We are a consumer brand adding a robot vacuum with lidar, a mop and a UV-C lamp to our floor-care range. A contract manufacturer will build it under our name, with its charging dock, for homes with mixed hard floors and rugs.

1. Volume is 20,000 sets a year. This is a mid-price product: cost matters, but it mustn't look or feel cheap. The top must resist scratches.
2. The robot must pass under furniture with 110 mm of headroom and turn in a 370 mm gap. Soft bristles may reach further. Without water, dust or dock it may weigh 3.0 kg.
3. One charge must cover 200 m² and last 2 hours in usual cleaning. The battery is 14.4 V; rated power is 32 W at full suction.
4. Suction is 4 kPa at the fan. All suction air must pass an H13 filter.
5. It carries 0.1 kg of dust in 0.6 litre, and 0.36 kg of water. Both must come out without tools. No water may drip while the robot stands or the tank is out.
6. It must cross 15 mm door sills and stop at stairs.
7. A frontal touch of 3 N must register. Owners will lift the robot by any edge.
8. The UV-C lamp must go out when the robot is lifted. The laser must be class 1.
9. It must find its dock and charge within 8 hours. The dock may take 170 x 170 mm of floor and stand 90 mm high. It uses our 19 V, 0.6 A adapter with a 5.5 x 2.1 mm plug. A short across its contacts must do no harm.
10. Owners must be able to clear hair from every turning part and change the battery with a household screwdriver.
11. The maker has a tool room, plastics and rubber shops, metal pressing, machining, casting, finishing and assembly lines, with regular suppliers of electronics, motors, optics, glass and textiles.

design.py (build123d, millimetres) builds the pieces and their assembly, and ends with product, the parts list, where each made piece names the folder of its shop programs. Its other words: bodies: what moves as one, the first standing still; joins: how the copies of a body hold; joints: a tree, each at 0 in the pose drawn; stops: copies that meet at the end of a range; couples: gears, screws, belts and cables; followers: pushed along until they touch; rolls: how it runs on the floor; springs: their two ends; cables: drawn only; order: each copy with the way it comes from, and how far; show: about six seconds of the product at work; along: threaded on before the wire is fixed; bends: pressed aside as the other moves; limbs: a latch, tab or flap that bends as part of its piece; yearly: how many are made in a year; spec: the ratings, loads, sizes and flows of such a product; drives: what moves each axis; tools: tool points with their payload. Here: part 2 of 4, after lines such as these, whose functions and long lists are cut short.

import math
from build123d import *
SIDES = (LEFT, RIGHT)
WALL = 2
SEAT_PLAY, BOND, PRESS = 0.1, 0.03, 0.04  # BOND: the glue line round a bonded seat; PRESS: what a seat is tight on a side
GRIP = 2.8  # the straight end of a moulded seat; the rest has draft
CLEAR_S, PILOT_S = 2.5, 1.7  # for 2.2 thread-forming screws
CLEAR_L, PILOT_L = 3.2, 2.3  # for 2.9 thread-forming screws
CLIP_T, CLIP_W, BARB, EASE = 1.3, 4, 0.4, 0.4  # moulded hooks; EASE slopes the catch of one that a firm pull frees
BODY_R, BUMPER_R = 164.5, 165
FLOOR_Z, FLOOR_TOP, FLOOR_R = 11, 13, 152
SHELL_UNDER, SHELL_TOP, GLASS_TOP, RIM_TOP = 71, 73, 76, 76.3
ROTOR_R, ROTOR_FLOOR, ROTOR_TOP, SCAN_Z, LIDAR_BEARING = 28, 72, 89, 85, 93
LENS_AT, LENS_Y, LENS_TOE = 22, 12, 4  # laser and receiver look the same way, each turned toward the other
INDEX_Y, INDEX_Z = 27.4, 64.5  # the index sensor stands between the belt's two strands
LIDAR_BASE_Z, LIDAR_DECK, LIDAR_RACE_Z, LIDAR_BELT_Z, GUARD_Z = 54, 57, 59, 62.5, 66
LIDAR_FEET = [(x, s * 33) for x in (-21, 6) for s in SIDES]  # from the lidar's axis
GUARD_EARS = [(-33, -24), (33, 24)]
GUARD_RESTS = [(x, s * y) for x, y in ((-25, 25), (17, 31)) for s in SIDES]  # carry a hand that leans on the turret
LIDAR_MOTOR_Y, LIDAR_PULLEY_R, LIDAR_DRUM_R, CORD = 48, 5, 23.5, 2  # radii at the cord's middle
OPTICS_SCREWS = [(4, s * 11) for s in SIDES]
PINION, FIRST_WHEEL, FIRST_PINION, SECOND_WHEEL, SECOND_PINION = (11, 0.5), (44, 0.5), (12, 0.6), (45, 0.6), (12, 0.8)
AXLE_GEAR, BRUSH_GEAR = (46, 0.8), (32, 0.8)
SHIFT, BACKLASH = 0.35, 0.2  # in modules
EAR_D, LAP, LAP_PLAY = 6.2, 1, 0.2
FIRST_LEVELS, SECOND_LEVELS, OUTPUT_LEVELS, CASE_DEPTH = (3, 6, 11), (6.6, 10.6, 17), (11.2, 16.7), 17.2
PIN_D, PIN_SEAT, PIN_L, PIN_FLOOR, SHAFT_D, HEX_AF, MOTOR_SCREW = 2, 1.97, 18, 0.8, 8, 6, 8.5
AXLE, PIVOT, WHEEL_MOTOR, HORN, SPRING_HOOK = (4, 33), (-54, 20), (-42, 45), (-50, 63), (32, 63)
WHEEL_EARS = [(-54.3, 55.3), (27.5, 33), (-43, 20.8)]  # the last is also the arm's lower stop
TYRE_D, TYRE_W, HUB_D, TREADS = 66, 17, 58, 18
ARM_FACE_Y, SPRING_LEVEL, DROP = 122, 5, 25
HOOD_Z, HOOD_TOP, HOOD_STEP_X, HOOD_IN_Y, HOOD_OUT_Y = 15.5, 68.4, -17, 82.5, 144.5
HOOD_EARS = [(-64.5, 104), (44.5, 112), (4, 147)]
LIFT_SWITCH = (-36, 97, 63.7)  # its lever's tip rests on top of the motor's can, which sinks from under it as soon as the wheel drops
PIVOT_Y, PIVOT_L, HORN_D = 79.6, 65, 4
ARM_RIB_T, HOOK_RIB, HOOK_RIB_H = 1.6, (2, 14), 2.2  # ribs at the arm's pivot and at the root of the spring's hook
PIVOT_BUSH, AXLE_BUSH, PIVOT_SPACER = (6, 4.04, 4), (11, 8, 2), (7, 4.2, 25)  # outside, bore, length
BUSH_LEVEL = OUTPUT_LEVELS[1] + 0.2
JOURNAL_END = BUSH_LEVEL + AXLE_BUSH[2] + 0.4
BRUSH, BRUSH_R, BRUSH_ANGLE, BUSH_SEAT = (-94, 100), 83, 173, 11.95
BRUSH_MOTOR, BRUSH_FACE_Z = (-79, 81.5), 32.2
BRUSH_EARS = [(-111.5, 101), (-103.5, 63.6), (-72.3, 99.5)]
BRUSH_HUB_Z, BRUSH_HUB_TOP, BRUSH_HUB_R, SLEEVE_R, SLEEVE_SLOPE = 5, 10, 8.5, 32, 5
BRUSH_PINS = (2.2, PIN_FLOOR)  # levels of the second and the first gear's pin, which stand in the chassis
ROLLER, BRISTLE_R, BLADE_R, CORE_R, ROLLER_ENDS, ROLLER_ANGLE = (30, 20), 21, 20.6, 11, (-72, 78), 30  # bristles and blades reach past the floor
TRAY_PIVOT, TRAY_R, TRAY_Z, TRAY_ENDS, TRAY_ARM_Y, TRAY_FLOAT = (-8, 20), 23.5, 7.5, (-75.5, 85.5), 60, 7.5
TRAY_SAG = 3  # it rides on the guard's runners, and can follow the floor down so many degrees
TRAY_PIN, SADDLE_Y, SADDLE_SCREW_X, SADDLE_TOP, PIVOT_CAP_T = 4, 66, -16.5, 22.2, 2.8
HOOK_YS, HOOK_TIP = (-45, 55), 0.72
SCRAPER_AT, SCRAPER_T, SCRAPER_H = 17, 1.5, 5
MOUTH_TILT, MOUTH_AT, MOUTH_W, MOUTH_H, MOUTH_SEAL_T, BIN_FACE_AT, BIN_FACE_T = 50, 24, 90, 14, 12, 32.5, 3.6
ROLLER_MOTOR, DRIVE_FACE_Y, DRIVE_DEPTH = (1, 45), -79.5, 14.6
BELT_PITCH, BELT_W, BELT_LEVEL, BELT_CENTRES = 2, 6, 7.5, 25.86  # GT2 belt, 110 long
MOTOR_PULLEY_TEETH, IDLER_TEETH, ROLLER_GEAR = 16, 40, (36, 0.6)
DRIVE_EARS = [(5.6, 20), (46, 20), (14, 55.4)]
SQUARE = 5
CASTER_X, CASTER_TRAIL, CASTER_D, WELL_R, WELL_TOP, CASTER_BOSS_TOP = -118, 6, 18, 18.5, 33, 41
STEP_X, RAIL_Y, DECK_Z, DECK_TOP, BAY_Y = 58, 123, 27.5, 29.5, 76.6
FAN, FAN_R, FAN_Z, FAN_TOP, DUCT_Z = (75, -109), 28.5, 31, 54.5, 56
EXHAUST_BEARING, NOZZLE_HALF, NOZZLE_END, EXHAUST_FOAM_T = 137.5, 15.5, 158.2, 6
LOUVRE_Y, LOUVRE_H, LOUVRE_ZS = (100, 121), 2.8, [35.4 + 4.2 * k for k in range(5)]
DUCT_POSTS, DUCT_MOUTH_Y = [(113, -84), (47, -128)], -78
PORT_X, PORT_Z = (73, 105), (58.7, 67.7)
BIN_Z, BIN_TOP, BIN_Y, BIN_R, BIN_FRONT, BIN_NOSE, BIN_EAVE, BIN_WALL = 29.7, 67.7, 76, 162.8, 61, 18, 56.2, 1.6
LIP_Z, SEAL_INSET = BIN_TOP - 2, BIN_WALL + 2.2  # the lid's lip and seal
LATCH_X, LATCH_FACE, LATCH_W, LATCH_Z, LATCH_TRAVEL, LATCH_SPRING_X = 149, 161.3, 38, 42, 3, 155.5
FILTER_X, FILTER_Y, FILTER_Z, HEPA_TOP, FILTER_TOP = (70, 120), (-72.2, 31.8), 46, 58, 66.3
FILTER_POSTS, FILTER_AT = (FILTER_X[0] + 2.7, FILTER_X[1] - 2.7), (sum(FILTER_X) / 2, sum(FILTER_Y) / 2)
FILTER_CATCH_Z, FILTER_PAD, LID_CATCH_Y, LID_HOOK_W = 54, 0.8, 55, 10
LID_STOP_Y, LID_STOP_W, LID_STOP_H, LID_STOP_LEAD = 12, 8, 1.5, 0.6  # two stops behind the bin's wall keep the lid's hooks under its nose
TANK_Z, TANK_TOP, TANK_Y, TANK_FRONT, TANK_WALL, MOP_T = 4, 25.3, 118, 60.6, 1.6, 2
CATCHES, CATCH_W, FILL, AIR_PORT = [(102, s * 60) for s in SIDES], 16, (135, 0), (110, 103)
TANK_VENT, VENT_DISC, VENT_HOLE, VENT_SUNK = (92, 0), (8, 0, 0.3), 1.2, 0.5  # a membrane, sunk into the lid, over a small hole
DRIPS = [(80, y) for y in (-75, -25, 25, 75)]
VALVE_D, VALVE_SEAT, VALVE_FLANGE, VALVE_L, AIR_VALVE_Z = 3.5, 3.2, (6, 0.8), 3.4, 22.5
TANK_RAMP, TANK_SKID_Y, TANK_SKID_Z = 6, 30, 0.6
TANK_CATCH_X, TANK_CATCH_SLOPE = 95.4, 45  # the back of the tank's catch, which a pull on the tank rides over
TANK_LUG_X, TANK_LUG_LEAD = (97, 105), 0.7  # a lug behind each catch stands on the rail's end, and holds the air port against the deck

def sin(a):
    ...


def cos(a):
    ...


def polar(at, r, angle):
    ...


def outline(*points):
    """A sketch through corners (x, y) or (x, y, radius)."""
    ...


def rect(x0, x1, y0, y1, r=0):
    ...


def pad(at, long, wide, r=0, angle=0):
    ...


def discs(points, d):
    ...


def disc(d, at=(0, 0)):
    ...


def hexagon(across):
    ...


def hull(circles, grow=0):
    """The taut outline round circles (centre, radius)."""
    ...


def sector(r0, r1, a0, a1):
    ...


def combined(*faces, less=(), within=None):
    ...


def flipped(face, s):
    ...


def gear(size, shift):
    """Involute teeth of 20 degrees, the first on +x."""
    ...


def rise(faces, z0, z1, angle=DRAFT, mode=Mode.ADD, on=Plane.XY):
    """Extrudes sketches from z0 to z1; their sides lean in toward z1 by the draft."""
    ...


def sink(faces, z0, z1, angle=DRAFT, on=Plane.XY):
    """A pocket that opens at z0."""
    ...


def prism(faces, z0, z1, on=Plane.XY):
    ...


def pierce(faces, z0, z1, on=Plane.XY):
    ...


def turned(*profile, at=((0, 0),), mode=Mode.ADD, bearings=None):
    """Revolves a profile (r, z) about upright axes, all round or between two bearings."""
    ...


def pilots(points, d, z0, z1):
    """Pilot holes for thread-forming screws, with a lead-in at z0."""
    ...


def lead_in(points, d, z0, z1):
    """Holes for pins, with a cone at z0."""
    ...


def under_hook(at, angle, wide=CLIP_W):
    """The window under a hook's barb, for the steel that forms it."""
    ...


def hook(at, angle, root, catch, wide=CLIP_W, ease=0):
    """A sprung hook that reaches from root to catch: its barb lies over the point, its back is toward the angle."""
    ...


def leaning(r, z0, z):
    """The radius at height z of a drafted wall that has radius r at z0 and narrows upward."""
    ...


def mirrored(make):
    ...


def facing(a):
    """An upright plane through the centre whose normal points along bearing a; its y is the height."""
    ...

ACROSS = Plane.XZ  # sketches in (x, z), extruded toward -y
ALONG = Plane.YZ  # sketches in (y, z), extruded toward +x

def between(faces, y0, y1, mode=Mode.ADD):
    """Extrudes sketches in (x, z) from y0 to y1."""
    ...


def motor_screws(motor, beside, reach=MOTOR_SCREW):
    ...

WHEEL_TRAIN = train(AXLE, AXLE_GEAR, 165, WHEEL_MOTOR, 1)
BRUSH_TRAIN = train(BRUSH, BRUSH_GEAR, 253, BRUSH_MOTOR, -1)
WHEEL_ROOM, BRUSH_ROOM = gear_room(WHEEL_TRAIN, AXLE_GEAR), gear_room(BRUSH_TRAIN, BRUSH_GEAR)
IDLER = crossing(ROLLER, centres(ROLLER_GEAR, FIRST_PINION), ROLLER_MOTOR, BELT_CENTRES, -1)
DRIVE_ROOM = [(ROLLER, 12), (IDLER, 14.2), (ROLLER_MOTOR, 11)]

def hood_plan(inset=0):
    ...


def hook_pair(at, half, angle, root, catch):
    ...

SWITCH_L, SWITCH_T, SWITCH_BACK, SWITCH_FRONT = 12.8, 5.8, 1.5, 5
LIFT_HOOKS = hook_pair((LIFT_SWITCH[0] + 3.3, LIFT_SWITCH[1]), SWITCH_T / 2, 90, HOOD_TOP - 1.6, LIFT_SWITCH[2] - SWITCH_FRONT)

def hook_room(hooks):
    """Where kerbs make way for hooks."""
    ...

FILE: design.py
def make_lidar_base():
    top, motor = LIDAR_DECK, (0, LIDAR_MOTOR_Y)
    with BuildPart() as base:
        prism(hull([(p, 4.5) for p in LIDAR_FEET + GUARD_EARS] + [(p, 2.6) for p in GUARD_RESTS] + [(motor, 13.5), ((-20, 0), 14), ((20, 0), 14)]), LIDAR_BASE_Z, top)
        turned((0, top), (11.5, top), (11.4, LIDAR_RACE_Z), (10 + PRESS, LIDAR_RACE_Z), (10 + PRESS, LIDAR_RACE_Z + GRIP), (9.9, LIDAR_RACE_Z + 7.3), (9.5, LIDAR_RACE_Z + 8), (0, LIDAR_RACE_Z + 8))
        sink(disc(16.4), LIDAR_BASE_Z, LIDAR_RACE_Z + 6.2)
        rise(discs(GUARD_EARS, 5.2) + discs(GUARD_RESTS, 4), top, GUARD_Z)
        rise(pad((0, INDEX_Y + 0.4), 6, 4.4), top, INDEX_Z)  # carries the index sensor
        pilots(GUARD_EARS, PILOT_S, GUARD_Z, top)
        pierce(discs(LIDAR_FEET, CLEAR_L) + [disc(6.1, motor), disc(8), disc(2, (0, INDEX_Y + 0.4))] + discs(motor_screws(motor, (0, 0)), 2.3), LIDAR_BASE_Z, GUARD_Z + 2)
    return base.part


def lens_plane(s):
    """Across the laser's or the receiver's barrel; its normal is the line of sight."""
    way = facing(s * LENS_TOE)
    return Plane((-LENS_AT, s * LENS_Y, 0), x_dir=way.x_dir, z_dir=way.z_dir)


def make_lidar_rotor():
    """Looks toward -x."""
    floor, drum, race = ROTOR_FLOOR + 1.6, LIDAR_DRUM_R, LIDAR_RACE_Z
    with BuildPart() as rotor:
        turned((0, floor), (ROTOR_R - 1.8, floor), (ROTOR_R - 1.6, ROTOR_TOP), (ROTOR_R - 0.18, ROTOR_TOP), (ROTOR_R, ROTOR_FLOOR), (drum + 0.2, ROTOR_FLOOR), (drum + 0.05, race + 1), (drum - 2.2, race + 1), (drum - 2.35, ROTOR_FLOOR),
               (17.8, ROTOR_FLOOR), (17.6, race), (16.4, race), (16.05, race + 0.6), (16 - PRESS, race + 7 - GRIP), (16 - PRESS, race + 7), (14.9, race + 7), (14.8, ROTOR_FLOOR), (0, ROTOR_FLOOR))
        with Locations((0, 0, LIDAR_BELT_Z)):  # belt groove
            Torus(drum + 0.1, 0.55 * CORD, mode=Mode.SUBTRACT)
        rise([sector(26.4, 27.7, a, a + (12 if a else 7)) for a in range(0, 360, 24)], ROTOR_FLOOR, ROTOR_FLOOR - 3)  # index teeth, one of them short
        for s in SIDES:
            pierce(hull([((0, SCAN_Z), 4.75), ((0, ROTOR_TOP + 6), 4.9)]), -5, 8, lens_plane(s))
        rise(discs(OPTICS_SCREWS, 5), floor, floor + 5)
        pilots(OPTICS_SCREWS, PILOT_S, floor + 5, ROTOR_FLOOR)
        pierce(disc(6), ROTOR_FLOOR, floor)
    return rotor.part


def make_lidar_lid():
    with BuildPart() as lid:
        turned((0, ROTOR_TOP), (ROTOR_R - 2.9, ROTOR_TOP), (ROTOR_R - 2.85, ROTOR_TOP - 1.5), (ROTOR_R - 1.9, ROTOR_TOP - 1.5), (ROTOR_R - 1.64, ROTOR_TOP - 1.1), (ROTOR_R - 1.64, ROTOR_TOP), (ROTOR_R - 0.2, ROTOR_TOP), (ROTOR_R - 0.2, ROTOR_TOP + 1.3, 0.6), (0, ROTOR_TOP + 1.3))
        for s in SIDES:
            pierce(rect(-5.5, 5.5, ROTOR_TOP - 2, ROTOR_TOP), -6, 8, lens_plane(s))
    return lid.part


PULLEY_D, PULLEY_L, PULLEY_BORE, PULLEY_GROOVE_AT, PULLEY_EDGE = 11, 6, 1.95, 4, 0.3
PULLEY_GROOVE = (1.1, 2.9)  # its width at floor and mouth


def make_lidar_pulley():
    with BuildPart() as pulley:
        prism(disc(PULLEY_D), 0, PULLEY_L)
        chamfer(pulley.edges().filter_by(GeomType.CIRCLE), PULLEY_EDGE)
        flank = list(zip((LIDAR_PULLEY_R - CORD / 2, PULLEY_D / 2), PULLEY_GROOVE))
        turned(*[(r, PULLEY_GROOVE_AT + s * wide / 2) for s in SIDES for r, wide in flank[::s]], mode=Mode.SUBTRACT)
        lead_in([(0, 0)], PULLEY_BORE, 0, PULLEY_L)
        turned((2.4, 0), (4.3, 0), (4.2, 2), (2.5, 2), mode=Mode.SUBTRACT)
    return pulley.part



def make_motor_pinion():
    with BuildPart() as pinion:
        prism(gear(PINION, SHIFT), FIRST_LEVELS[0] - 0.5, FIRST_LEVELS[1] + 0.4)
        pierce(disc(1.95), 0, CASE_DEPTH)
    return pinion.part


def make_first_gear():
    low, middle, top = FIRST_LEVELS
    with BuildPart() as wheel:
        prism(gear(FIRST_WHEEL, -SHIFT), low, middle)
        prism(gear(FIRST_PINION, SHIFT), middle, top)
        turned((4.6, low), (8.8, low), (8.6, low + 1.2), (4.8, low + 1.2), mode=Mode.SUBTRACT)
        pierce(disc(PIN_D + 0.1), low, top)
    return wheel.part


def make_second_gear():
    low, middle, top = SECOND_LEVELS
    with BuildPart() as wheel:
        prism(gear(SECOND_WHEEL, -SHIFT), low, middle)
        prism(gear(SECOND_PINION, SHIFT), middle, top)
        turned((3, low), (10.8, low), (10.6, low + 2), (3.2, low + 2), mode=Mode.SUBTRACT)
        pierce(disc(PIN_D + 0.1), low, top)
    return wheel.part


AXLE_RACE, HUB_SEAT, HEX_END = 1.5, -3.5, -10.5


def make_axle_gear():
    low, top = OUTPUT_LEVELS
    with BuildPart() as wheel:
        prism(gear(AXLE_GEAR, -SHIFT), low, top)
        turned((5.2, low), (14.8, low), (14.6, low + 3), (5.4, low + 3), mode=Mode.SUBTRACT)
        turned((0, HUB_SEAT + 0.1), (SHAFT_D / 2 - 0.3, HUB_SEAT + 0.1), (SHAFT_D / 2 + 0.01, HUB_SEAT + 0.6), (SHAFT_D / 2 + 0.01, AXLE_RACE), (5.05, AXLE_RACE), (5.2, low), (5.2, top), (3.95, top), (3.95, JOURNAL_END - 0.4), (3.6, JOURNAL_END), (0, JOURNAL_END))
        rise(hexagon(HEX_AF), HUB_SEAT + 0.1, HEX_END + 0.2)
        sink(disc(5), JOURNAL_END, 0)
        pilots([(0, 0)], PILOT_L, HEX_END + 0.2, 0.1)
    return wheel.part


BRUSH_HEX = (BRUSH_FACE_Z - BRUSH_HUB_TOP, BRUSH_FACE_Z - BRUSH_HUB_Z - 1.6)


def make_brush_gear():
    low, top = OUTPUT_LEVELS
    with BuildPart() as wheel:
        prism(gear(BRUSH_GEAR, -SHIFT), low, top)
        turned((4, low), (9.2, low), (9, low + 3), (4.1, low + 3), mode=Mode.SUBTRACT)
        turned((0, low - 4), (2.6, low - 4), (2.95, low - 3.6), (2.95, low), (4, low), (4, top), (5.5, top), (5.5, CASE_DEPTH - 0.1), (SHAFT_D / 2 - 0.04, CASE_DEPTH - 0.1), (SHAFT_D / 2 - 0.04, BRUSH_HEX[0] - 0.4), (3.6, BRUSH_HEX[0]), (0, BRUSH_HEX[0]))
        rise(hexagon(HEX_AF), *BRUSH_HEX)
        sink(disc(3.4), low - 4, 19)
        pilots([(0, 0)], PILOT_S, BRUSH_HEX[1], 18.9)
    return wheel.part


def gear_tub(room, ears, depth, lap=0):
    """A gear case: the motor's plate, a wall round the gears, an ear for each screw, and a lap under the cover."""
    rise(combined(hull(room, WALL + 0.1), *discs(ears, EAR_D)), 0, depth)
    if lap:
        rise(hull(room, LAP), depth, depth + lap)
    sink(hull(room, 0.1), depth + lap, WALL)


def motor_seat(motor, screws, boss, clear):
    pierce([disc(boss + SEAT_PLAY, motor), *discs(screws, clear)], 0, WALL)


def screw_ears(ears, depth):
    sink(discs(ears, 3), 0, depth - 7)
    pilots(ears, PILOT_S, depth, depth - 7.1)


LUG, LUG_D = (-12.4, 20.4), 9.6
CASE_RIM = CASE_DEPTH - 1.2


def make_left_wheel_case():
    """The gear case is the suspension arm."""
    axle, second, first, motor = WHEEL_TRAIN
    with BuildPart() as case:
        gear_tub(WHEEL_ROOM, WHEEL_EARS, CASE_RIM, 1.1)
        rise([hull([(PIVOT, LUG_D / 2 + 0.2), (motor, 11), (first, 11)]), hull([(HORN, 3.6), (motor, 9)])], 0, WALL)
        for end in LUG:
            rise(disc(LUG_D, PIVOT), 0, end, 1)
        rise(hull([(p, ARM_RIB_T / 2) for p in (PIVOT, WHEEL_EARS[2])]), WALL, CASE_RIM - 1)  # takes the tyre's side grip into the lug
        r = HORN_D / 2  # the spring's pin, with a bead that keeps the hook on
        turned((0, WALL), (r, WALL), (r - 0.05, SPRING_LEVEL + 1), (r + 0.15, SPRING_LEVEL + 1.6), (r + 0.1, SPRING_LEVEL + 2.8), (0, SPRING_LEVEL + 2.8), at=[HORN])
        rise(disc(20, axle), 0, HUB_SEAT)
        rise(disc(5, first), WALL, FIRST_LEVELS[0] - 0.2)
        rise(disc(5, second), WALL, SECOND_LEVELS[0] - 0.2)
        rise(disc(17.4, axle), WALL, WALL + 1.2)
        turned((0, HUB_SEAT), (8.4, HUB_SEAT), (8.01, HUB_SEAT + 0.5), (8 - PRESS, AXLE_RACE - GRIP), (8 - PRESS, AXLE_RACE), (6.7, AXLE_RACE), (6.7, 4), (0, 4), at=[axle], mode=Mode.SUBTRACT)
        for end in LUG:
            sink(disc(4.4 + abs(end - 4) / 50, PIVOT), end, 4)
            seat, way = PIVOT_BUSH[0] / 2 - PRESS, math.copysign(1, end)
            turned(*[(r, end - way * deep) for r, deep in ((0, 0), (seat + 0.4, 0), (seat + 0.04, 0.6), (seat, PIVOT_BUSH[2] / 2), (seat, PIVOT_BUSH[2]), (0, PIVOT_BUSH[2]))], at=[PIVOT], mode=Mode.SUBTRACT)
        pierce(discs([first, second], PIN_SEAT), PIN_FLOOR, CASE_DEPTH)
        motor_seat(motor, motor_screws(motor, first), 6.4, 3.3)
        screw_ears(WHEEL_EARS, CASE_RIM)
    return case.part


def make_right_wheel_case():
    return mirrored(make_left_wheel_case)


def make_left_wheel_cover():
    axle, second, first, _ = WHEEL_TRAIN
    with BuildPart() as cover:
        rise(hull(WHEEL_ROOM, WALL + 0.15), CASE_RIM, CASE_DEPTH + WALL, 1)
        pierce(discs(WHEEL_EARS, 4.8), CASE_RIM + 1.4, CASE_DEPTH + WALL)
        prism(discs(WHEEL_EARS, 5.8), CASE_RIM, CASE_RIM + 1.4)
        sink(hull(WHEEL_ROOM, LAP + LAP_PLAY), CASE_RIM, CASE_DEPTH, 2)
        rise(disc(5, first), CASE_DEPTH, FIRST_LEVELS[2] + 0.2)
        rise([*discs([first, second], 4.6), disc(AXLE_BUSH[0] + 4, axle)], CASE_DEPTH + WALL, CASE_DEPTH + WALL + 0.7, 20)
        rise(disc(AXLE_BUSH[0] + 4, axle), CASE_DEPTH, BUSH_LEVEL, 20)
        lead_in([axle], AXLE_BUSH[0] - 2 * PRESS, BUSH_LEVEL, BUSH_LEVEL + AXLE_BUSH[2])
        for at, level in ((first, FIRST_LEVELS[2] + 0.2), (second, CASE_DEPTH)):  # the two pins locate it
            lead_in([at], PIN_D + 0.05, level, PIN_FLOOR + PIN_L + 0.15)
        pierce([disc(SHAFT_D + 0.8, axle), *discs(WHEEL_EARS, CLEAR_S)], 0, CASE_DEPTH + WALL + 0.7)
    return cover.part


def make_right_wheel_cover():
    return mirrored(make_left_wheel_cover)


def make_left_brush_case():
    output, second, first, motor = BRUSH_TRAIN
    with BuildPart() as case:
        gear_tub(BRUSH_ROOM, BRUSH_EARS, CASE_DEPTH)
        rise(disc(5, first), WALL, FIRST_LEVELS[0] - 0.2)
        rise(disc(5, second), WALL, SECOND_LEVELS[0] - 0.2)
        rise(disc(9, output), WALL, OUTPUT_LEVELS[0] - 4.6)
        rise(combined(disc(8.9, output), less=[disc(28.6, second)]), OUTPUT_LEVELS[0] - 4.6, OUTPUT_LEVELS[0] - 0.2)
        sink(disc(6.1, output), OUTPUT_LEVELS[0], WALL)
        for at, levels, level in zip((second, first), (SECOND_LEVELS, FIRST_LEVELS), BRUSH_PINS):
            lead_in([at], PIN_D + 0.05, levels[0] - 0.2, level - 0.15)
        motor_seat(motor, motor_screws(motor, first), 6.4, 3.3)
        screw_ears(BRUSH_EARS, CASE_DEPTH)
    return case.part


def make_right_brush_case():
    return mirrored(make_left_brush_case)


# ---------------------------------------------------------------- wheels and caster

TYRE_LEVELS = (-1 - TYRE_W, -1)
TYRE_MIDDLE = sum(TYRE_LEVELS) / 2


def make_wheel_hub():
    (inner, outer), mid, r = TYRE_LEVELS, TYRE_MIDDLE, HUB_D / 2
    with BuildPart() as hub:
        turned((0, HEX_END - WALL), (5.6, HEX_END - WALL), (5.7, mid - 1), (r - 2.1, mid - 1), (r - 1.9, inner), (r - 0.1, inner), (r, mid - 1), (r + 1, mid - 1), (r + 1, mid + 1), (r, mid + 1), (r - 0.1, outer), (r - 1.9, outer),
               (r - 2.1, mid + 1), (5.3, mid + 1), (5.2, HUB_SEAT), (0, HUB_SEAT))
        rise([Rot(Z=60 * k) * rect(5, r - 1.5, -0.7, 0.7) for k in range(6)], mid + 1, HUB_SEAT - 1)
        pierce([sector(8, r - 5, a - 18, a + 18) for a in range(30, 390, 60)], mid - 1, mid + 1)  # openings to cut hair through
        pierce([pad(polar((0, 0), r + 1, 60 * k), 2, 4, 0, 60 * k) for k in range(6)], mid - 1, mid + 1)  # keys for the tyre
        sink(hexagon(HEX_AF + 0.1), HUB_SEAT, HEX_END)
        pierce(disc(CLEAR_L), inner, outer)
    return hub.part


def make_tyre():
    (inner, outer), mid, r = TYRE_LEVELS, TYRE_MIDDLE, TYRE_D / 2
    with BuildPart() as tyre:
        turned((r - 5, inner), (r - 0.15, inner, 1), (r, mid), (r - 0.15, outer, 1), (r - 5, outer))
        add(make_wheel_hub(), mode=Mode.SUBTRACT)
        for k, side in enumerate(TYRE_LEVELS):  # two staggered rows of tread
            sink([pad(polar((0, 0), r, a), 3.2, 3.6, 0, a) for a in [(i + k / 2) * 360 / TREADS for i in range(TREADS)]], side, mid, 1)
    return tyre.part


UPPER_STOP = AXLE[1] + WHEEL_ROOM[0][1] + WALL + 0.1


def lift_window():
    return combined(*[pad(polar(at, -1.4, angle), 3.6, CLIP_W + 0.6, 0, angle) for at, angle, *_ in LIFT_HOOKS])[0]

def make_right_wheel_housing():
    roof, (sx, sy, sz), spring_y = HOOD_TOP - 1.6, LIFT_SWITCH, ARM_FACE_Y + SPRING_LEVEL
    (hook_x, hook_z), pocket_z = SPRING_HOOK, sz - 2.4
    with BuildPart() as hood:
        rise(hood_plan(), HOOD_Z, HOOD_TOP)
        rise(discs(HOOD_EARS, 6.6), HOOD_Z, HOOD_Z + 9)
        rise([rect(PIVOT[0] - 3.7, PIVOT[0] + 3.7, *ends) for ends in ((PIVOT_Y, HOOD_IN_Y + 1), (HOOD_OUT_Y - 1, PIVOT_Y + PIVOT_L + 1.3))], HOOD_Z, PIVOT[1] + 4)
        sink(hood_plan(1.8), HOOD_Z, roof)
        pilots(HOOD_EARS, PILOT_L, HOOD_Z, HOOD_Z + 9)
        rise(rect(AXLE[0] - 1, AXLE[0] + 1, spring_y + 5, ARM_FACE_Y + CASE_RIM - 0.5), roof, UPPER_STOP + 0.05)  # the arm's upper stop, and its web to the wall
        rise(rect(AXLE[0] - 0.9, AXLE[0] + 0.9, spring_y + 8, HOOD_OUT_Y - 1.2), roof, UPPER_STOP + 1)
        rise(pad((hook_x, spring_y), 3, 3.4), roof, hook_z - 4.6)  # the spring's hook, its toe under a window
        rise(pad((hook_x, spring_y), *HOOK_RIB), roof, roof - HOOK_RIB_H)
        prism(rect(hook_x, hook_x + 3.4, spring_y - 1.5, spring_y + 1.5), hook_z - 4.6, hook_z - 3.2)
        pierce(rect(hook_x + 1.5, hook_x + 3.6, spring_y - 1.7, spring_y + 1.7), roof, HOOD_TOP)
        rise(pad((sx - 1.5, sy), SWITCH_L, 8.8, 1), roof, pocket_z)  # the lift switch's pocket; a rib on the wall seats its rear end
        pierce(hook_room(LIFT_HOOKS), pocket_z, roof)
        rise(rect(sx + 5.8, HOOD_STEP_X - 1.2, sy - 0.8, sy + 0.8), roof, pocket_z)
        pierce(pad((sx, sy), 13, 6), pocket_z, sz + 1.5)
        sink(pad((sx, sy), 11.4, 3), HOOD_TOP, sz + 1.5)
        pierce(lift_window(), roof, HOOD_TOP)
        add([hook(*h) for h in LIFT_HOOKS])
        pierce(combined(rect(HORN[0], hook_x - 1.5, spring_y - 3.5, spring_y + 3.5), pad((HORN[0], spring_y + 2), 12, 13, 2)), roof, HOOD_TOP)  # the spring is hooked on from above
        between(outline((-44, HOOD_Z), (-30, HOOD_Z), (-30.5, 50, 3), (-43.5, 50, 3)), HOOD_IN_Y - 1, HOOD_IN_Y + 3, Mode.SUBTRACT)  # the motor's lead
        between(disc(3.96, PIVOT), PIVOT_Y - 1, PIVOT_Y + PIVOT_L, Mode.SUBTRACT)
    return hood.part


def make_left_wheel_housing():
    return mirrored(make_right_wheel_housing)


FORK_Z, FORK_GAP, STEM_Z, CASTER_W, CASTER_PIN_SEAT, CASTER_PIN_L, THROAT = 13, 8.3, 23, 16, 2.42, 22, 1.8


def make_caster_fork():
    r, top = WELL_R - 1.5, WELL_TOP - 1.6
    with BuildPart() as fork:
        turned((r - 1.7, FORK_Z), (r, FORK_Z), (r - 0.25, top, 3), (4.5, top), (4.4, WELL_TOP - 0.1), (0, WELL_TOP - 0.1), (0, STEM_Z), (3.8, STEM_Z), (3.9, top - 1.7), (r - 1.95, top - 1.7, 1.5))
        cheeks = [flipped(f, s) for s in SIDES for f in combined(rect(-20, 20, FORK_GAP, FORK_GAP + 2.9), within=disc(2 * r - 1.6))]
        rise(cheeks, top - 1.4, FORK_Z)
        for s in SIDES:
            rise(flipped(rect(CASTER_TRAIL - 3.2, CASTER_TRAIL + 3.2, FORK_GAP + 0.2, CASTER_PIN_L / 2), s), FORK_Z, CASTER_D / 2 - 3.2)
        between(disc(CASTER_PIN_SEAT, (CASTER_TRAIL, CASTER_D / 2)), -12, 12, Mode.SUBTRACT)
        mouth = [(1.6, 5.7), (THROAT / 2, 7.4), (THROAT / 2, CASTER_D / 2), (0.6, CASTER_D / 2), (0.55, FORK_Z + 3)]  # roller and axle pull out, to be freed of hair
        between(outline(*[(CASTER_TRAIL + s * x, z) for s in SIDES for x, z in mouth[::s]]), -12, 12, Mode.SUBTRACT)
        turned((0, STEM_Z), (2.2, STEM_Z), (2.03, STEM_Z + 0.4), (1.955, WELL_TOP - GRIP), (1.955, WELL_TOP), (0, WELL_TOP), mode=Mode.SUBTRACT)
    return fork.part


def make_caster_roller():
    r, half = CASTER_D / 2, CASTER_W / 2
    with BuildPart() as roller:
        turned((1.33, -half), (3, -half), (3.1, -1), (r - 2.6, -1), (r - 2.4, 0.6 - half), (r - 1.1, 0.6 - half), (r - 0.1, -3), (r, 0), (r - 0.1, 3), (r - 1.1, half - 0.6), (r - 2.4, half - 0.6), (r - 2.6, 1), (3.1, 1), (3, half), (1.33, half))
    return roller.part


CASTER_RING = (1.8, 0.5, CASTER_BOSS_TOP - 0.1)  # radius of its middle and of its section, and its height; it lies in the boss's funnel, and a firm pull draws it through


def make_caster_stem():
    r, half, z = CASTER_RING
    neck, z0, z1 = r - half, z - half, z + half + 0.4
    with BuildPart() as stem:
        turned((0, STEM_Z - 1.4), (3.2, STEM_Z - 1.4), (3.2, STEM_Z), (2, STEM_Z), (2, z0), (neck, z0), (neck, z1), (1.75, z1), (1.75, z1 + 1), (neck, z1 + 1.6), (0, z1 + 1.6))
    return stem.part


# ---------------------------------------------------------------- side brushes

def sleeve_top(r):
    return BRUSH_HUB_TOP - 0.3 - (r - 9) * sin(SLEEVE_SLOPE)


def make_brush_hub():
    r, floor = BRUSH_HUB_R, BRUSH_HUB_Z + 1.6
    with BuildPart() as hub:
        turned((0, BRUSH_HUB_Z), (r, BRUSH_HUB_Z), (r - 0.1, BRUSH_HUB_TOP), (r - 1.5, BRUSH_HUB_TOP), (r - 1.6, floor), (5.4, floor), (5.3, BRUSH_HUB_TOP), (0, BRUSH_HUB_TOP))
        prism([pad(polar((0, 0), r, a), 2, 2, 0, a) for a in range(30, 360, 60)], BRUSH_HUB_Z, BRUSH_HUB_Z + 2.8)  # keys for the arms
        sink(hexagon(HEX_AF + 0.1), BRUSH_HUB_TOP, floor)
        pierce(disc(CLEAR_S), 0, BRUSH_HUB_TOP)
    return hub.part


def make_brush_arms():
    """Soft, so that they fold back at a wall or a rug's edge."""
    r = BRUSH_HUB_R
    with BuildPart() as arm:  # a channel, open below, that holds one tuft
        between(outline((r + 1, BRUSH_HUB_Z), (r + 3, BRUSH_HUB_Z), (SLEEVE_R, BRUSH_HUB_Z - 0.5), (SLEEVE_R - 0.2, sleeve_top(SLEEVE_R)), (r + 1, sleeve_top(r + 1))), -3, 3)
        rise(rect(r, SLEEVE_R + 1, -2.8, 2.8), BRUSH_HUB_Z - 1.2, BRUSH_HUB_TOP, 3, Mode.INTERSECT)
        between(outline((15, 0), (SLEEVE_R + 1, 0), (SLEEVE_R + 1, sleeve_top(SLEEVE_R + 1) - 1), (15, sleeve_top(15) - 1)), -1.55, 1.55, Mode.SUBTRACT)
    with BuildPart() as arms:
        turned((r - 0.5, BRUSH_HUB_Z), (r + 2.5, BRUSH_HUB_Z), (r + 2.3, BRUSH_HUB_TOP - 0.2, 0.6), (r - 0.5, BRUSH_HUB_TOP - 0.2))
        with PolarLocations(0, 3):
            add(arm.part)
        add(make_brush_hub(), mode=Mode.SUBTRACT)
    return arms.part


def make_tuft():
    """Nylon bristles that fan out and bend onto the floor."""
    root, start = sleeve_top(SLEEVE_R) - 1, 15.2
    with BuildSketch() as side:
        with BuildLine():
            ThreePointArc((0, root), (24, 3.4), (BRUSH_R - SLEEVE_R, 2.2))
            ThreePointArc((0, root - 2.4), (24, 1.3), (BRUSH_R - SLEEVE_R, 0.2))
            Line((0, root), (0, root - 2.4))
            Line((BRUSH_R - SLEEVE_R, 2.2), (BRUSH_R - SLEEVE_R, 0.2))
        make_face()
    comb = [(-0.1, -1.5)]
    for k in range(-3, 4):
        comb += [(52, 2.1 * k - 0.9), (52, 2.1 * k + 0.9), (14, 0.8 * k + 0.4)]
    with BuildPart() as tuft:
        between(Pos(SLEEVE_R) * side.face(), -8, 8)
        rise(Pos(SLEEVE_R) * outline(*comb[:-1], (-0.1, 1.5)), 0, 10, 0, Mode.INTERSECT)
        between(outline((start, sleeve_top(start) - 3.4), (SLEEVE_R, root - 2.4), (SLEEVE_R, root), (start, sleeve_top(start) - 1)), -1.5, 1.5)
    return tuft.part


def make_felt_washer():
    with BuildPart() as washer:
        prism(disc(15), 0, 1)
        pierce(disc(SHAFT_D + 0.4), 0, 1)
    return washer.part


# ---------------------------------------------------------------- roller module

def hood_section(r, z0):
    x, z = ROLLER
    with BuildSketch() as section:
        with BuildLine():
            ThreePointArc(polar(ROLLER, r, 0), (x, z + r), polar(ROLLER, r, 180))
            Polyline(polar(ROLLER, r, 180), (x - r, z0), (x + r, z0), polar(ROLLER, r, 0))
        make_face()
    return section.face()


def hook_plan(y, s, inner, outer, wide):
    return rect(*sorted(ROLLER[0] + s * v for v in (inner, outer)), y - wide / 2, y + wide / 2)


def hook_window(y, s):
    return hook_plan(y, s, TRAY_R - 0.3, TRAY_R + 1.4, 8.8)


def make_roller_tray():
    (x, z), (y0, y1), (px, _) = ROLLER, TRAY_ENDS, TRAY_PIVOT
    shell = lambda inset: rect(x - TRAY_R + inset, x + TRAY_R - inset, y0 + inset, y1 - inset)
    with BuildPart() as room:
        between(hood_section(TRAY_R - WALL, z - 1), y0, y1)
        rise(rect(0, 60, y0 + WALL, y1 - WALL), z, z + TRAY_R, mode=Mode.INTERSECT)
        rise(shell(WALL - 0.13), TRAY_Z, z)
    lip = [polar(polar(ROLLER, MOUTH_AT, MOUTH_TILT), MOUTH_H / 2 + 4.5, MOUTH_TILT + s * 90) for s in SIDES]
    with BuildPart() as mouth:
        between(outline(ROLLER, (lip[0][0], z), *lip), -60, 60)
        rise(rect(0, 70, -MOUTH_W / 2 - 6, MOUTH_W / 2 + 6), z, z + 30, mode=Mode.INTERSECT)
    with BuildPart() as tray:
        between(hood_section(TRAY_R, z - 1), y0, y1)
        add(mouth.part)
        rise(shell(0), z, z + 30, mode=Mode.INTERSECT)
        rise(shell(0), z, TRAY_Z)
        for s in SIDES:  # arms, pivots, and the feet that stop its fall
            arm = pad(((px + 4) / 2, s * TRAY_ARM_Y), 12 - px, 3)
            rise(arm, z, z + 4)
            rise(arm, z, z - 4)
            rise(pad((0, s * TRAY_ARM_Y), 3, 2.9), z - 4, FLOOR_TOP + (1.5 - px) * sin(TRAY_SAG))
            between(disc(TRAY_PIN, TRAY_PIVOT), s * TRAY_ARM_Y, s * (SADDLE_Y + 2))
            between(disc(6, TRAY_PIVOT), s * (SADDLE_Y - 3.2), s * (SADDLE_Y - 2))
            for y in HOOK_YS:  # lugs for the guard's hooks, ramped so that a firm pull frees it
                between(outline((x + s * (TRAY_R - 1), z - 3), (x + s * (TRAY_R + 0.8), z - 0.8), (x + s * (TRAY_R + 0.8), z), (x + s * (TRAY_R - 1), z + 1.8)), y - 4, y + 4)
        between(discs(DRIVE_EARS[:2], 5.4), DRIVE_FACE_Y, y0 + 1.8)
        add(room.part, mode=Mode.SUBTRACT)
        sink(rect(x + 9.5, x + 20.2, -MOUTH_W / 2, MOUTH_W / 2, 2), z + 26, z + 5, 1)
        between(hull([(ROLLER, 6), ((x, 0), 6.4)]), y0 - 1, y0 + 3, Mode.SUBTRACT)
        between(outline((x - 7.3, TRAY_Z), (x + 7.3, TRAY_Z), (x + 7.05, z + 7.05), (x - 7.05, z + 7.05)), y1 - 3, y1 + 1, Mode.SUBTRACT)
        between(discs(DRIVE_EARS[:2], PILOT_S), DRIVE_FACE_Y, y0 + 2.1, Mode.SUBTRACT)
    return tray.part


def make_roller_guard():
    (x, z), (y0, y1) = ROLLER, TRAY_ENDS
    under = TRAY_Z - WALL
    with BuildPart() as runners:  # they slide on the floor, and set how deep the roller bites
        between(outline((x - TRAY_R - 2, under), (x - 6, 0, 10), (x + 10, 0, 6), (x + TRAY_R - 2, under)), y0, y1)
        rise([pad((x, y), 60, 2) for y in (ROLLER_ENDS[0] - 2, ROLLER_ENDS[1] + 2)], under, 0, 1, Mode.INTERSECT)
    with BuildPart() as guard:
        prism(rect(x - TRAY_R - 3.4, x + TRAY_R + 3, y0, y1 + 4.6, 2), under, TRAY_Z)
        add(runners.part)
        pierce([rect(x - SCRAPER_AT, x + SCRAPER_AT, ROLLER_ENDS[0] - 0.6, ROLLER_ENDS[1] + 0.6, 2)], under, TRAY_Z)
        for s in SIDES:
            for y in HOOK_YS:
                rise(hook_plan(y, s, TRAY_R + 1, TRAY_R + 2.9, 8), TRAY_Z, z + 3)
                sink(hook_window(y, s), under, z + HOOK_TIP)
                between(outline(*[(x + s * (TRAY_R + u), z + v) for u, v in ((1.5, HOOK_TIP - 1.35), (0.15, HOOK_TIP), (0.15, HOOK_TIP + 0.4), (1.5, 2.9))]), y - 3.5, y + 3.5)
        rise(pad((x, y1 - 2.5), 13.6, 2.4), TRAY_Z, z - 7.05)  # carries the idle cap
        rise(pad((x, y1 + 3.3), 13.6, 2), TRAY_Z, z)  # and keeps it in
        rise(rect(x + SCRAPER_AT + SCRAPER_T, x + SCRAPER_AT + SCRAPER_T + 1.6, *ROLLER_ENDS), under, under - 2.5)  # backs the scraper
    return guard.part


def make_scraper():
    with BuildPart() as scraper:
        prism(rect(-SCRAPER_H, 0, *ROLLER_ENDS, 0.5), -SCRAPER_T, 0)
    return scraper.part


def make_pivot_cap():
    with BuildPart() as cap:
        prism(combined(disc(6, (SADDLE_SCREW_X, 0)), rect(SADDLE_SCREW_X, TRAY_PIVOT[0] + 4.4, -1.8, 1.8, 0.5)), SADDLE_TOP, SADDLE_TOP + PIVOT_CAP_T)
        pierce(disc(CLEAR_S, (SADDLE_SCREW_X, 0)), SADDLE_TOP, SADDLE_TOP + PIVOT_CAP_T)
    return cap.part


DRIVE_RACE, DRIVE_LEVELS = -3.5, (2.6, 6.6)


def make_drive_case():
    with BuildPart() as case:
        gear_tub(DRIVE_ROOM, DRIVE_EARS, DRIVE_DEPTH)
        rise(disc(22.6, ROLLER), 0, DRIVE_RACE)
        turned((0, DRIVE_RACE), (9.9, DRIVE_RACE), (9.51, DRIVE_RACE + 0.5), (9.5 - PRESS, DRIVE_RACE + 4.6 - GRIP), (9.5 - PRESS, DRIVE_RACE + 4.6), (8.2, DRIVE_RACE + 4.6), (8.2, 3), (0, 3), at=[ROLLER], mode=Mode.SUBTRACT)
        rise(disc(5, IDLER), WALL, DRIVE_LEVELS[0] - 0.4)
        rise(disc(5, IDLER), 0, -1.4)
        pierce(disc(PIN_SEAT, IDLER), -0.15, DRIVE_DEPTH)
        motor_seat(ROLLER_MOTOR, motor_screws(ROLLER_MOTOR, IDLER, 8), 10, 2.8)
        sink(discs(DRIVE_EARS[:2], CLEAR_S + 0.3), DRIVE_DEPTH, 0)
        screw_ears(DRIVE_EARS[2:], DRIVE_DEPTH)
    return case.part


def make_drive_cover():
    with BuildPart() as cover:
        prism(combined(hull(DRIVE_ROOM, WALL - 0.1), *discs(DRIVE_EARS, 5.8)), DRIVE_DEPTH, DRIVE_DEPTH + 2.2)
        pierce(disc(PIN_D + 0.05, IDLER), DRIVE_DEPTH, DRIVE_DEPTH + 1.3)
        pierce(discs(DRIVE_EARS, CLEAR_S), DRIVE_DEPTH, DRIVE_DEPTH + 3)
    return cover.part


def pitch_r(teeth):
    return teeth * BELT_PITCH / (2 * math.pi)


def pulley_plan(teeth):
    """GT2 pulley: its rim lies 0.27 inside the belt's pitch line."""
    rim = pitch_r(teeth) - 0.27
    return combined(disc(2 * rim), less=discs([polar((0, 0), rim - 0.08, k * 360 / teeth) for k in range(teeth)], 1.44))


def make_motor_pulley():
    with BuildPart() as pulley:
        turned((0, BELT_LEVEL - 4), (2.9, BELT_LEVEL - 4), (3, BELT_LEVEL - 1.2), (6, BELT_LEVEL - 1.2), (6, BELT_LEVEL - 0.2), (0, BELT_LEVEL - 0.2))
        prism(pulley_plan(MOTOR_PULLEY_TEETH), BELT_LEVEL - 0.2, BELT_LEVEL + BELT_W + 0.3)
        pierce(disc(2.25), 0, DRIVE_DEPTH)
    return pulley.part


def make_idler():
    top = DRIVE_DEPTH - 0.2
    with BuildPart() as idler:
        prism(gear(FIRST_PINION, SHIFT), DRIVE_LEVELS[0] - 0.2, BELT_LEVEL - 0.2)
        prism(pulley_plan(IDLER_TEETH), BELT_LEVEL - 0.2, top - 0.9)
        prism(disc(27.2), top - 0.9, top)
        turned((2.8, top), (10, top), (9.9, BELT_LEVEL + 1.6), (2.9, BELT_LEVEL + 1.6), mode=Mode.SUBTRACT)
        pierce(disc(PIN_D + 0.1), 0, top)
    return idler.part


def make_roller_gear():
    low, top = DRIVE_LEVELS
    with BuildPart() as wheel:
        prism(gear(ROLLER_GEAR, -SHIFT), low, top)
        turned((0, DRIVE_RACE - 0.4), (4.7, DRIVE_RACE - 0.4), (5.01, DRIVE_RACE), (5.01, DRIVE_RACE + 4.6), (6, DRIVE_RACE + 4.6), (6, low), (0, low))
        turned((5.6, top), (8.4, top), (8.3, top - 2), (5.7, top - 2), mode=Mode.SUBTRACT)
        sink(pad((0, 0), SQUARE + 0.3, SQUARE + 0.3), DRIVE_RACE - 0.4, top - 2)
    return wheel.part


# The roller's pieces lie along z, which is the robot's y.
BLADE_T, BLADE_ROOT, BLADE_ENDS = 1.5, CORE_R + 0.3, (ROLLER_ENDS[0] + 4, ROLLER_ENDS[1] - 4)


def make_roller_core():
    y0, y1 = ROLLER_ENDS
    with BuildPart() as core:
        turned((0, y0 - 3.4), (4.2, y0 - 3.4), (4.2, y0), (CORE_R + 2, y0 + 0.4), (CORE_R + 2, y0 + WALL - 0.1), (CORE_R, y0 + WALL), (CORE_R, y1 - WALL), (0, y1 - WALL))
        for s in SIDES:
            rise(rect(*BLADE_ENDS, -2.2, 2.2), 0, s * (CORE_R + 2.5), on=Plane.ZX)
            sink(rect(BLADE_ENDS[0] - 1, BLADE_ENDS[1] + 1, -BLADE_T / 2 - 0.07, BLADE_T / 2 + 0.07), s * (CORE_R + 2.5), s * BLADE_ROOT, on=Plane.ZX)
        prism(pad((0, 0), SQUARE, SQUARE, 0.6), y0 - 3.4, y0 - 8.6)
        sink(disc(2 * CORE_R - 3), y1 - WALL, y0 + WALL, 0.52)
        sink(disc(2.6), y0 + WALL, y0 - 7)
    return core.part


def make_roller_plug():
    y1 = ROLLER_ENDS[1]
    with BuildPart() as plug:
        turned((0, y1 + 6), (2.2, y1 + 6), (2.5, y1 + 5.6), (2.5 + PRESS, y1 + 1 + GRIP), (2.5 + PRESS, y1 + 1), (3.2, y1 + 1), (3.2, y1), (CORE_R + 2, y1), (CORE_R + 2, y1 - WALL), (CORE_R - 1.5 - BOND, y1 - WALL), (CORE_R - 1.56 - BOND, y1 - 8), (CORE_R - 1.9, y1 - 8.6), (CORE_R - 3.1, y1 - 8.6), (CORE_R - 3.2, y1 - WALL), (0.8, y1 - WALL), (0.7, y1 + 3), (0, y1 + 3))
    return plug.part


def make_idle_cap():
    y1 = ROLLER_ENDS[1]
    with BuildPart() as cap:
        rise(pad((0, 0), 14, 14, 2), y1 + 1, y1 + 9.6)
        turned((0, y1 + 1), (5.8, y1 + 1), (5.51, y1 + 1.4), (5.5 - PRESS, y1 + 6 - GRIP), (5.5 - PRESS, y1 + 6), (4.6, y1 + 6), (4.5, y1 + 8), (0, y1 + 8), mode=Mode.SUBTRACT)
    return cap.part


def make_roller_blade():
    with BuildPart() as blade:
        prism(rect(*BLADE_ENDS, BLADE_ROOT, BLADE_R, 0.5), -BLADE_T / 2, BLADE_T / 2)
    return blade.part


def make_bristle_row():
    """A V-shaped row of tufts on a thin back, drawn as the floor presses it; free, it reaches BRISTLE_R."""
    half, count = (BLADE_ENDS[1] - BLADE_ENDS[0]) / 2, 13
    with BuildPart() as tuft:
        rise(disc(3.4), BRISTLE_R - 1.1, CORE_R + 0.5, 3, on=facing(0))
    with BuildPart() as row:
        prism(sector(CORE_R + 0.03, CORE_R + 0.9, -32, 32), *BLADE_ENDS)
        with Locations(*[Location((0, 0, sum(BLADE_ENDS) / 2 + k * (half - 3) / count), (0, 0, 44 * abs(k) / count - 22)) for k in range(-count, count + 1)]):
            add(tuft.part)
    return row.part


def make_mouth_seal():
    with BuildPart() as seal:  # soft open-cell foam, which squeezes and shears as the tray floats
        prism(pad((0, 0), MOUTH_W + 12.2, MOUTH_H + 12.2, 3), 0, MOUTH_SEAL_T)
        pierce(pad((0, 0), MOUTH_W, MOUTH_H, 2), 0, MOUTH_SEAL_T)
    return seal.part


# ---------------------------------------------------------------- bin, fan duct and tank

BIN_FACE = polar(ROLLER, BIN_FACE_AT, MOUTH_TILT)


def bin_plan(inset=0):
    return combined(rect(BIN_NOSE + inset, 170, -BIN_Y + inset, BIN_Y - inset, 5 - inset), within=disc(2 * (BIN_R - inset)), less=[rect(LATCH_X - inset, 175, -LATCH_W / 2 - inset, LATCH_W / 2 + inset, 1 + inset)])[0]


def bin_relief(inset=0, face=0):
    """What the roller's tray takes from the bin's nose."""
    x, z = polar(ROLLER, BIN_FACE_AT + (face or inset), MOUTH_TILT)
    run = cos(MOUTH_TILT) / sin(MOUTH_TILT)
    front, eave = BIN_FRONT + inset, BIN_EAVE + inset
    return outline((0, 20), (front + 0.2, 20), (front, z - (front - x) * run), (x - (eave - z) / run, eave), (0, eave))


def make_bin():
    floor = BIN_Z + BIN_WALL
    with BuildPart() as room:
        rise(bin_plan(BIN_WALL), BIN_TOP, floor)
        between(bin_relief(BIN_WALL, BIN_FACE_T), -80, 80, Mode.SUBTRACT)
    with BuildPart() as box:
        rise(bin_plan(), BIN_TOP, BIN_Z)
        between(bin_relief(), -80, 80, Mode.SUBTRACT)
        add(room.part, mode=Mode.SUBTRACT)
        prism(rect(LATCH_X - 1, LATCH_SPRING_X + 4.5, -5, 5), BIN_Z, floor)  # the latch spring's seat; its peg is the latch's stop
        rise(rect(LATCH_X - 1.6, LATCH_X + 0.42, -5, 5), BIN_Z, BIN_TOP)
        rise(disc(3.8, (LATCH_SPRING_X, 0)), floor, LATCH_Z - LATCH_TRAVEL, 1)
        sink(bin_plan(BIN_WALL - 0.5), BIN_TOP, BIN_TOP - 0.8, 35)  # leads the lid's seal in
        sink(rect(BIN_FACE[0] - 4.5, BIN_FACE[0] + 6, -MOUTH_W / 2, MOUTH_W / 2, 2), 56, 38, 1)
        sink(rect(*PORT_X, PORT_Z[0], LIP_Z, 1), BIN_Y + 1, BIN_Y - 3, 1, ACROSS)
    return box.part


# Two hooks catch under the bin's nose; two carry the filter tray, which so comes off with the lid and keeps its clean side shut.
LID_HOOKS = [*[((-leaning(-BIN_NOSE, BIN_EAVE, BIN_TOP), s * LID_CATCH_Y), 180, BIN_TOP, BIN_EAVE) for s in SIDES],
             *hook_pair(FILTER_AT, leaning(FILTER_X[1] - FILTER_AT[0] + FILTER_PAD, FILTER_CATCH_Z, FILTER_TOP), 0, BIN_TOP, FILTER_CATCH_Z)]


def make_bin_lid():
    ends = (FILTER_Y[0] + 5.9, FILTER_Y[1] - 5.9)
    face, tip, top = LATCH_X + 0.05, BIN_TOP - LID_STOP_H, BIN_TOP + BIN_WALL
    backstop = outline((face - 1, top), (face - 1, BIN_TOP), (face, BIN_TOP), (face, tip + LID_STOP_LEAD), (face + LID_STOP_LEAD, tip), (face + BIN_WALL, tip), (face + BIN_WALL, top))
    with BuildPart() as lid:
        prism(combined(bin_plan(), *[pad((BIN_NOSE, s * LID_CATCH_Y), 12, 24, 2) for s in SIDES]), BIN_TOP, BIN_TOP + BIN_WALL)  # with two tabs to lift it by
        rise([pad((x, y), 1.9, 8) for x in FILTER_POSTS for y in ends], BIN_TOP, HEPA_TOP, 2)  # they locate the tray by its corners, and hold the filter down against the draught
        prism(combined(bin_plan(SEAL_INSET), less=[bin_plan(SEAL_INSET + 1.1), rect(FILTER_X[0] - 1.2, FILTER_X[1] + 1.2, -80, -60)]), LIP_Z, BIN_TOP)
        pierce([under_hook(at, angle, LID_HOOK_W) for at, angle, *_ in LID_HOOKS], BIN_TOP, BIN_TOP + BIN_WALL)  # the seal and the rim gasket cover these
        add([hook(*h, LID_HOOK_W, EASE) for h in LID_HOOKS])
        for s in SIDES:
            between(backstop, s * (LID_STOP_Y - LID_STOP_W / 2), s * (LID_STOP_Y + LID_STOP_W / 2))
    return lid.part


def make_lid_seal():
    with BuildPart() as seal:
        prism(combined(bin_plan(BIN_WALL - 0.8), less=[bin_plan(SEAL_INSET)]), 0, BIN_TOP - LIP_Z)
    return seal.part


FLAP_T, FLAP_ROOT, FLAP_LIFT = 0.5, 7.5, 70


def make_bin_flap():
    """Glued along its upper edge."""
    with BuildPart() as flap:
        prism(pad((0, 0), MOUTH_W + 6, MOUTH_H + 6, 2), 0, FLAP_T)
    return flap.part


FASCIA_Y, FASCIA_TOP, LATCH_WINDOW = RAIL_Y + 2, 69.3, (32, 41.8, 64)


def make_bin_fascia():
    inside = lambda z: leaning(BIN_R + 0.05, z, BIN_TOP)
    wide, z0, z1 = LATCH_WINDOW
    with BuildPart() as fascia:
        turned((inside(BIN_Z), BIN_Z + 0.1), (BUMPER_R + 0.2, BIN_Z + 0.16), (BUMPER_R - 0.2, FASCIA_TOP - 0.06), (inside(FASCIA_TOP), FASCIA_TOP), bearings=(120, 240))
        rise(rect(-FASCIA_Y, FASCIA_Y, 0, 100), 100, 170, 0.52, Mode.INTERSECT, ALONG)
        pierce(rect(-wide / 2, wide / 2, z0, z1, 2), 155, 170, ALONG)
        sink([pad((s * sum(LOUVRE_Y) / 2, z), LOUVRE_Y[1] - LOUVRE_Y[0], LOUVRE_H, 1) for s in SIDES for z in LOUVRE_ZS], 133, 105, on=ALONG)  # the fan blows through the left ones
    return fascia.part


def make_bin_latch():
    """A finger presses the pocket down, which draws the blade from behind the shell's rim, and then pulls on the window's sill."""
    half, x0, x1, top = LATCH_W / 2 - 0.5, LATCH_X + 0.3, LATCH_FACE, LATCH_WINDOW[2]
    with BuildPart() as latch:
        rise(rect(-half, half, LATCH_Z, top + 1.8, 2), x1, x0, on=ALONG)
        sink(rect(1.8 - half, half - 1.8, LATCH_Z + 1.8, top - 1.8, 1), x1, x0 + 1.8, on=ALONG)
        sink(rect(2 - half, half - 2, top - 0.4, top + 0.6), x0, x1 - 2, on=ALONG)
        rise(rect(-13, 13, top - 1.8, top), x1, x1 + 3.4, on=ALONG)  # stops against the window's edge
        between(outline((x1 - 3, top + 1), (x1 + 0.3, top + 1), (x1 + 0.3, SHELL_UNDER + 0.5), (x1 - 0.3, SHELL_UNDER + 0.5), (x1 - 3, SHELL_UNDER - 2.2)), -7, 7)
    return latch.part


def make_filter_tray():
    (x0, x1), (y0, y1) = FILTER_X, FILTER_Y
    with BuildPart() as tray:
        rise(rect(x0, x1, y0, y1, 2), FILTER_TOP, FILTER_Z)
        rise(pad(FILTER_AT, x1 - x0 + 2 * FILTER_PAD, LID_HOOK_W + 2), FILTER_TOP, FILTER_CATCH_Z)  # for the lid's hooks
        sink(rect(x0 + 1.5, x1 - 1.5, y0 + 1.5, y1 - 1.5, 0.6), FILTER_TOP, FILTER_Z + 1.5)
        pierce([pad(((x0 + x1) / 2, y0 + 16 + 24 * k), 41, 22, 2) for k in range(4)], FILTER_Z, FILTER_Z + 1.5)
        sink(rect(*PORT_X, y0 - 1, y0 + 3), FILTER_TOP, PORT_Z[0])
    return tray.part


def make_rim_gasket():
    """Under the lid, on the filter tray's rim: no air passes the filter by."""
    (x0, x1), (y0, y1) = FILTER_X, FILTER_Y
    with BuildPart() as gasket:
        prism(rect(x0 - 1, x1 + 1, y0, y1 + 1, 0.5), 0, BIN_TOP - LIP_Z)
        pierce(rect(x0 + 2, x1 - 2, y0 + 2.6, y1 - 2, 0.5), 0, BIN_TOP - LIP_Z)
    return gasket.part


def make_filter_gasket():
    (x0, x1), z0 = PORT_X, PORT_Z[0]
    with BuildPart() as gasket:
        prism(combined(rect(x0 - 2.5, x1 + 2.5, z0 - 3, LIP_Z + 0.6), less=[rect(x0, x1, z0, BIN_TOP, 1)]), 0, 3)
    return gasket.part


FILTER_SIZE = (46.4, 100.4)


def make_filter_sponge():
    with BuildPart() as sponge:
        prism(pad((0, 0), *FILTER_SIZE, 1), 0, 2)
    return sponge.part


def make_fan_duct():
    (x0, x1), (z0, z1), (fx, fy) = PORT_X, PORT_Z, FAN
    far = fy - 15
    with BuildPart() as duct:
        prism(hull([(FAN, 21), ((x0, DUCT_MOUTH_Y - 3), 3), ((x1, DUCT_MOUTH_Y - 3), 3)] + [(p, 4) for p in DUCT_POSTS]), DUCT_Z, DUCT_Z + WALL)
        rise(outline((x0 - 3, DUCT_MOUTH_Y), (x1 + 3, DUCT_MOUTH_Y), (fx + 15, far - 2, 6), (x0 - 2.5, far - 2, 2)), DUCT_Z, z1 + 2.6)
        with BuildSketch(ACROSS.offset(-DUCT_MOUTH_Y)):
            add(rect(x0 - 0.8, x1 + 0.6, z0 - 0.6, z1 + 0.6))
        with BuildSketch(ACROSS.offset(-far)):
            add(rect(x0 - 0.3, fx + 13, z0 - 0.1, z1 + 0.1))
        loft(mode=Mode.SUBTRACT)
        pierce(discs(DUCT_POSTS, CLEAR_L), DUCT_Z, DUCT_Z + WALL)
        pierce(rect(x0 + 0.5, fx + 12, fy - 12, fy + 12, 3), DUCT_Z, z0 + 0.5)
    return duct.part


def make_port_gasket():
    (x0, x1), (z0, z1) = PORT_X, PORT_Z
    with BuildPart() as gasket:
        prism(rect(x0 - 3, x1 + 3, z0 - 3, z1 + 3, 1), 0, 3)
        pierce(rect(x0, x1, z0, LIP_Z, 1), 0, 3)
    return gasket.part


def make_fan_ring():
    with BuildPart() as ring:
        prism(disc(41), 0, 2)
        pierce(disc(35), 0, 2)
    return ring.part

def make_exhaust_foam():
    with BuildPart() as foam:
        prism(pad((0, 0), 2 * NOZZLE_HALF + 1, 23, 1), 0, EXHAUST_FOAM_T)
    return foam.part


def pierce_ramp(x):
    """The slope that rides over a sill; it meets the tank's underside at x."""
    between(outline((x + TANK_Z, 0), (x + TANK_Z - 20, 20), (x + TANK_Z - 20, 0)), -130, 130, Mode.SUBTRACT)


def tank_solid(inset):
    z0 = TANK_Z + inset
    with BuildPart() as tank:
        turned((0, z0), (150 - inset * 0.4, z0, 3), (161.5 - inset, 16, 12), (BODY_R - 0.5 - inset, TANK_TOP), (0, TANK_TOP))
        rise(rect(TANK_FRONT + inset, 175, -TANK_Y + inset, TANK_Y - inset, 4 - inset), TANK_TOP, z0, mode=Mode.INTERSECT)
        pierce_ramp(TANK_FRONT + TANK_RAMP + inset * 1.4)
    return tank.part


def make_tank():
    with BuildPart() as skids:  # they carry the tail when the tank is full and the mop is off
        between(outline((146, TANK_Z + 0.8), (150, TANK_SKID_Z, 2), (154, TANK_SKID_Z, 2), (155, 13.4)), -40, 40)
        rise([pad((150, s * TANK_SKID_Y), 20, 2) for s in SIDES], 14, 0, mode=Mode.INTERSECT)
    with BuildPart() as tank:
        add(tank_solid(0))
        add(skids.part)
        rise(sector(162, 163.9, 172, 188), TANK_TOP, 10)  # a lip to pull it by
        add(tank_solid(TANK_WALL), mode=Mode.SUBTRACT)
        rise([pad(p, CATCH_W + 5.6, 11.6, 2) for p in CATCHES], TANK_Z + 1, TANK_TOP)  # tunnels for the mop's catches
        sink([pad(p, CATCH_W + 2.4, 8.4, 0.5) for p in CATCHES], TANK_Z, TANK_TOP - TANK_WALL)
        pierce([pad(p, CATCH_W + 1, 6, 0.5) for p in CATCHES], TANK_Z, TANK_TOP)
        lead_in(DRIPS, VALVE_SEAT, TANK_Z + TANK_WALL, TANK_Z)
    return tank.part


LID_TOP, PLUG_SEAT, PLUG_CATCH = TANK_TOP + 1.8, TANK_TOP + 0.2, TANK_TOP - 1.6


def make_tank_lid():
    edge, (front, rear) = RAIL_Y - 0.4, TANK_LUG_X
    crest = (TANK_CATCH_X - cos(TANK_CATCH_SLOPE) / sin(TANK_CATCH_SLOPE), edge + 1)
    wing = outline((TANK_FRONT + 1.5, TANK_Y - 2), (TANK_FRONT + 1.5, edge, 1), (91, edge), (crest[0] - 0.7, crest[1]), crest, (TANK_CATCH_X, edge), (front - 1, edge), (front - 1, edge - 2.1), (79, edge - 2.1), (79, TANK_Y - 2))  # rail and sprung catch
    lug = outline((front, LID_TOP), (front, TANK_TOP + TANK_LUG_LEAD), (front + TANK_LUG_LEAD, TANK_TOP), (rear, TANK_TOP), (rear, LID_TOP))
    with BuildPart() as lid:
        prism(combined(rect(TANK_FRONT, 175, -TANK_Y, TANK_Y, 4), *[flipped(wing, s) for s in SIDES], within=disc(2 * BODY_R - 1)), TANK_TOP, LID_TOP)
        for s in SIDES:
            between(lug, s * TANK_Y, s * edge)
        prism(combined(rect(TANK_FRONT + 1.8, 175, 1.8 - TANK_Y, TANK_Y - 1.8, 2.2), within=disc(2 * BODY_R - 5.6), less=combined(rect(TANK_FRONT + 3, 175, 3 - TANK_Y, TANK_Y - 3, 1), within=disc(2 * BODY_R - 8))), TANK_TOP - 1.2, TANK_TOP)
        well = [(FILL, 9.3), ((FILL[0] - 18, FILL[1]), 5)]  # for the plug, its tab and a fingernail
        rise(hull(well, 1.7), TANK_TOP, PLUG_CATCH)
        rise(disc(12, AIR_PORT), TANK_TOP, AIR_VALVE_Z - TANK_WALL)
        sink(hull(well), LID_TOP, PLUG_SEAT)
        sink(disc(8.4, AIR_PORT), LID_TOP, AIR_VALVE_Z)
        lead_in([AIR_PORT], VALVE_SEAT, AIR_VALVE_Z, AIR_VALVE_Z - TANK_WALL)
        sink(disc(VENT_DISC[0] + 0.6, TANK_VENT), LID_TOP, LID_TOP - VENT_SUNK)
        pierce([disc(14, FILL), disc(VENT_HOLE, TANK_VENT)] + [pad(p, CATCH_W + 3, 8, 1) for p in CATCHES], TANK_TOP - 2, LID_TOP)
    return lid.part
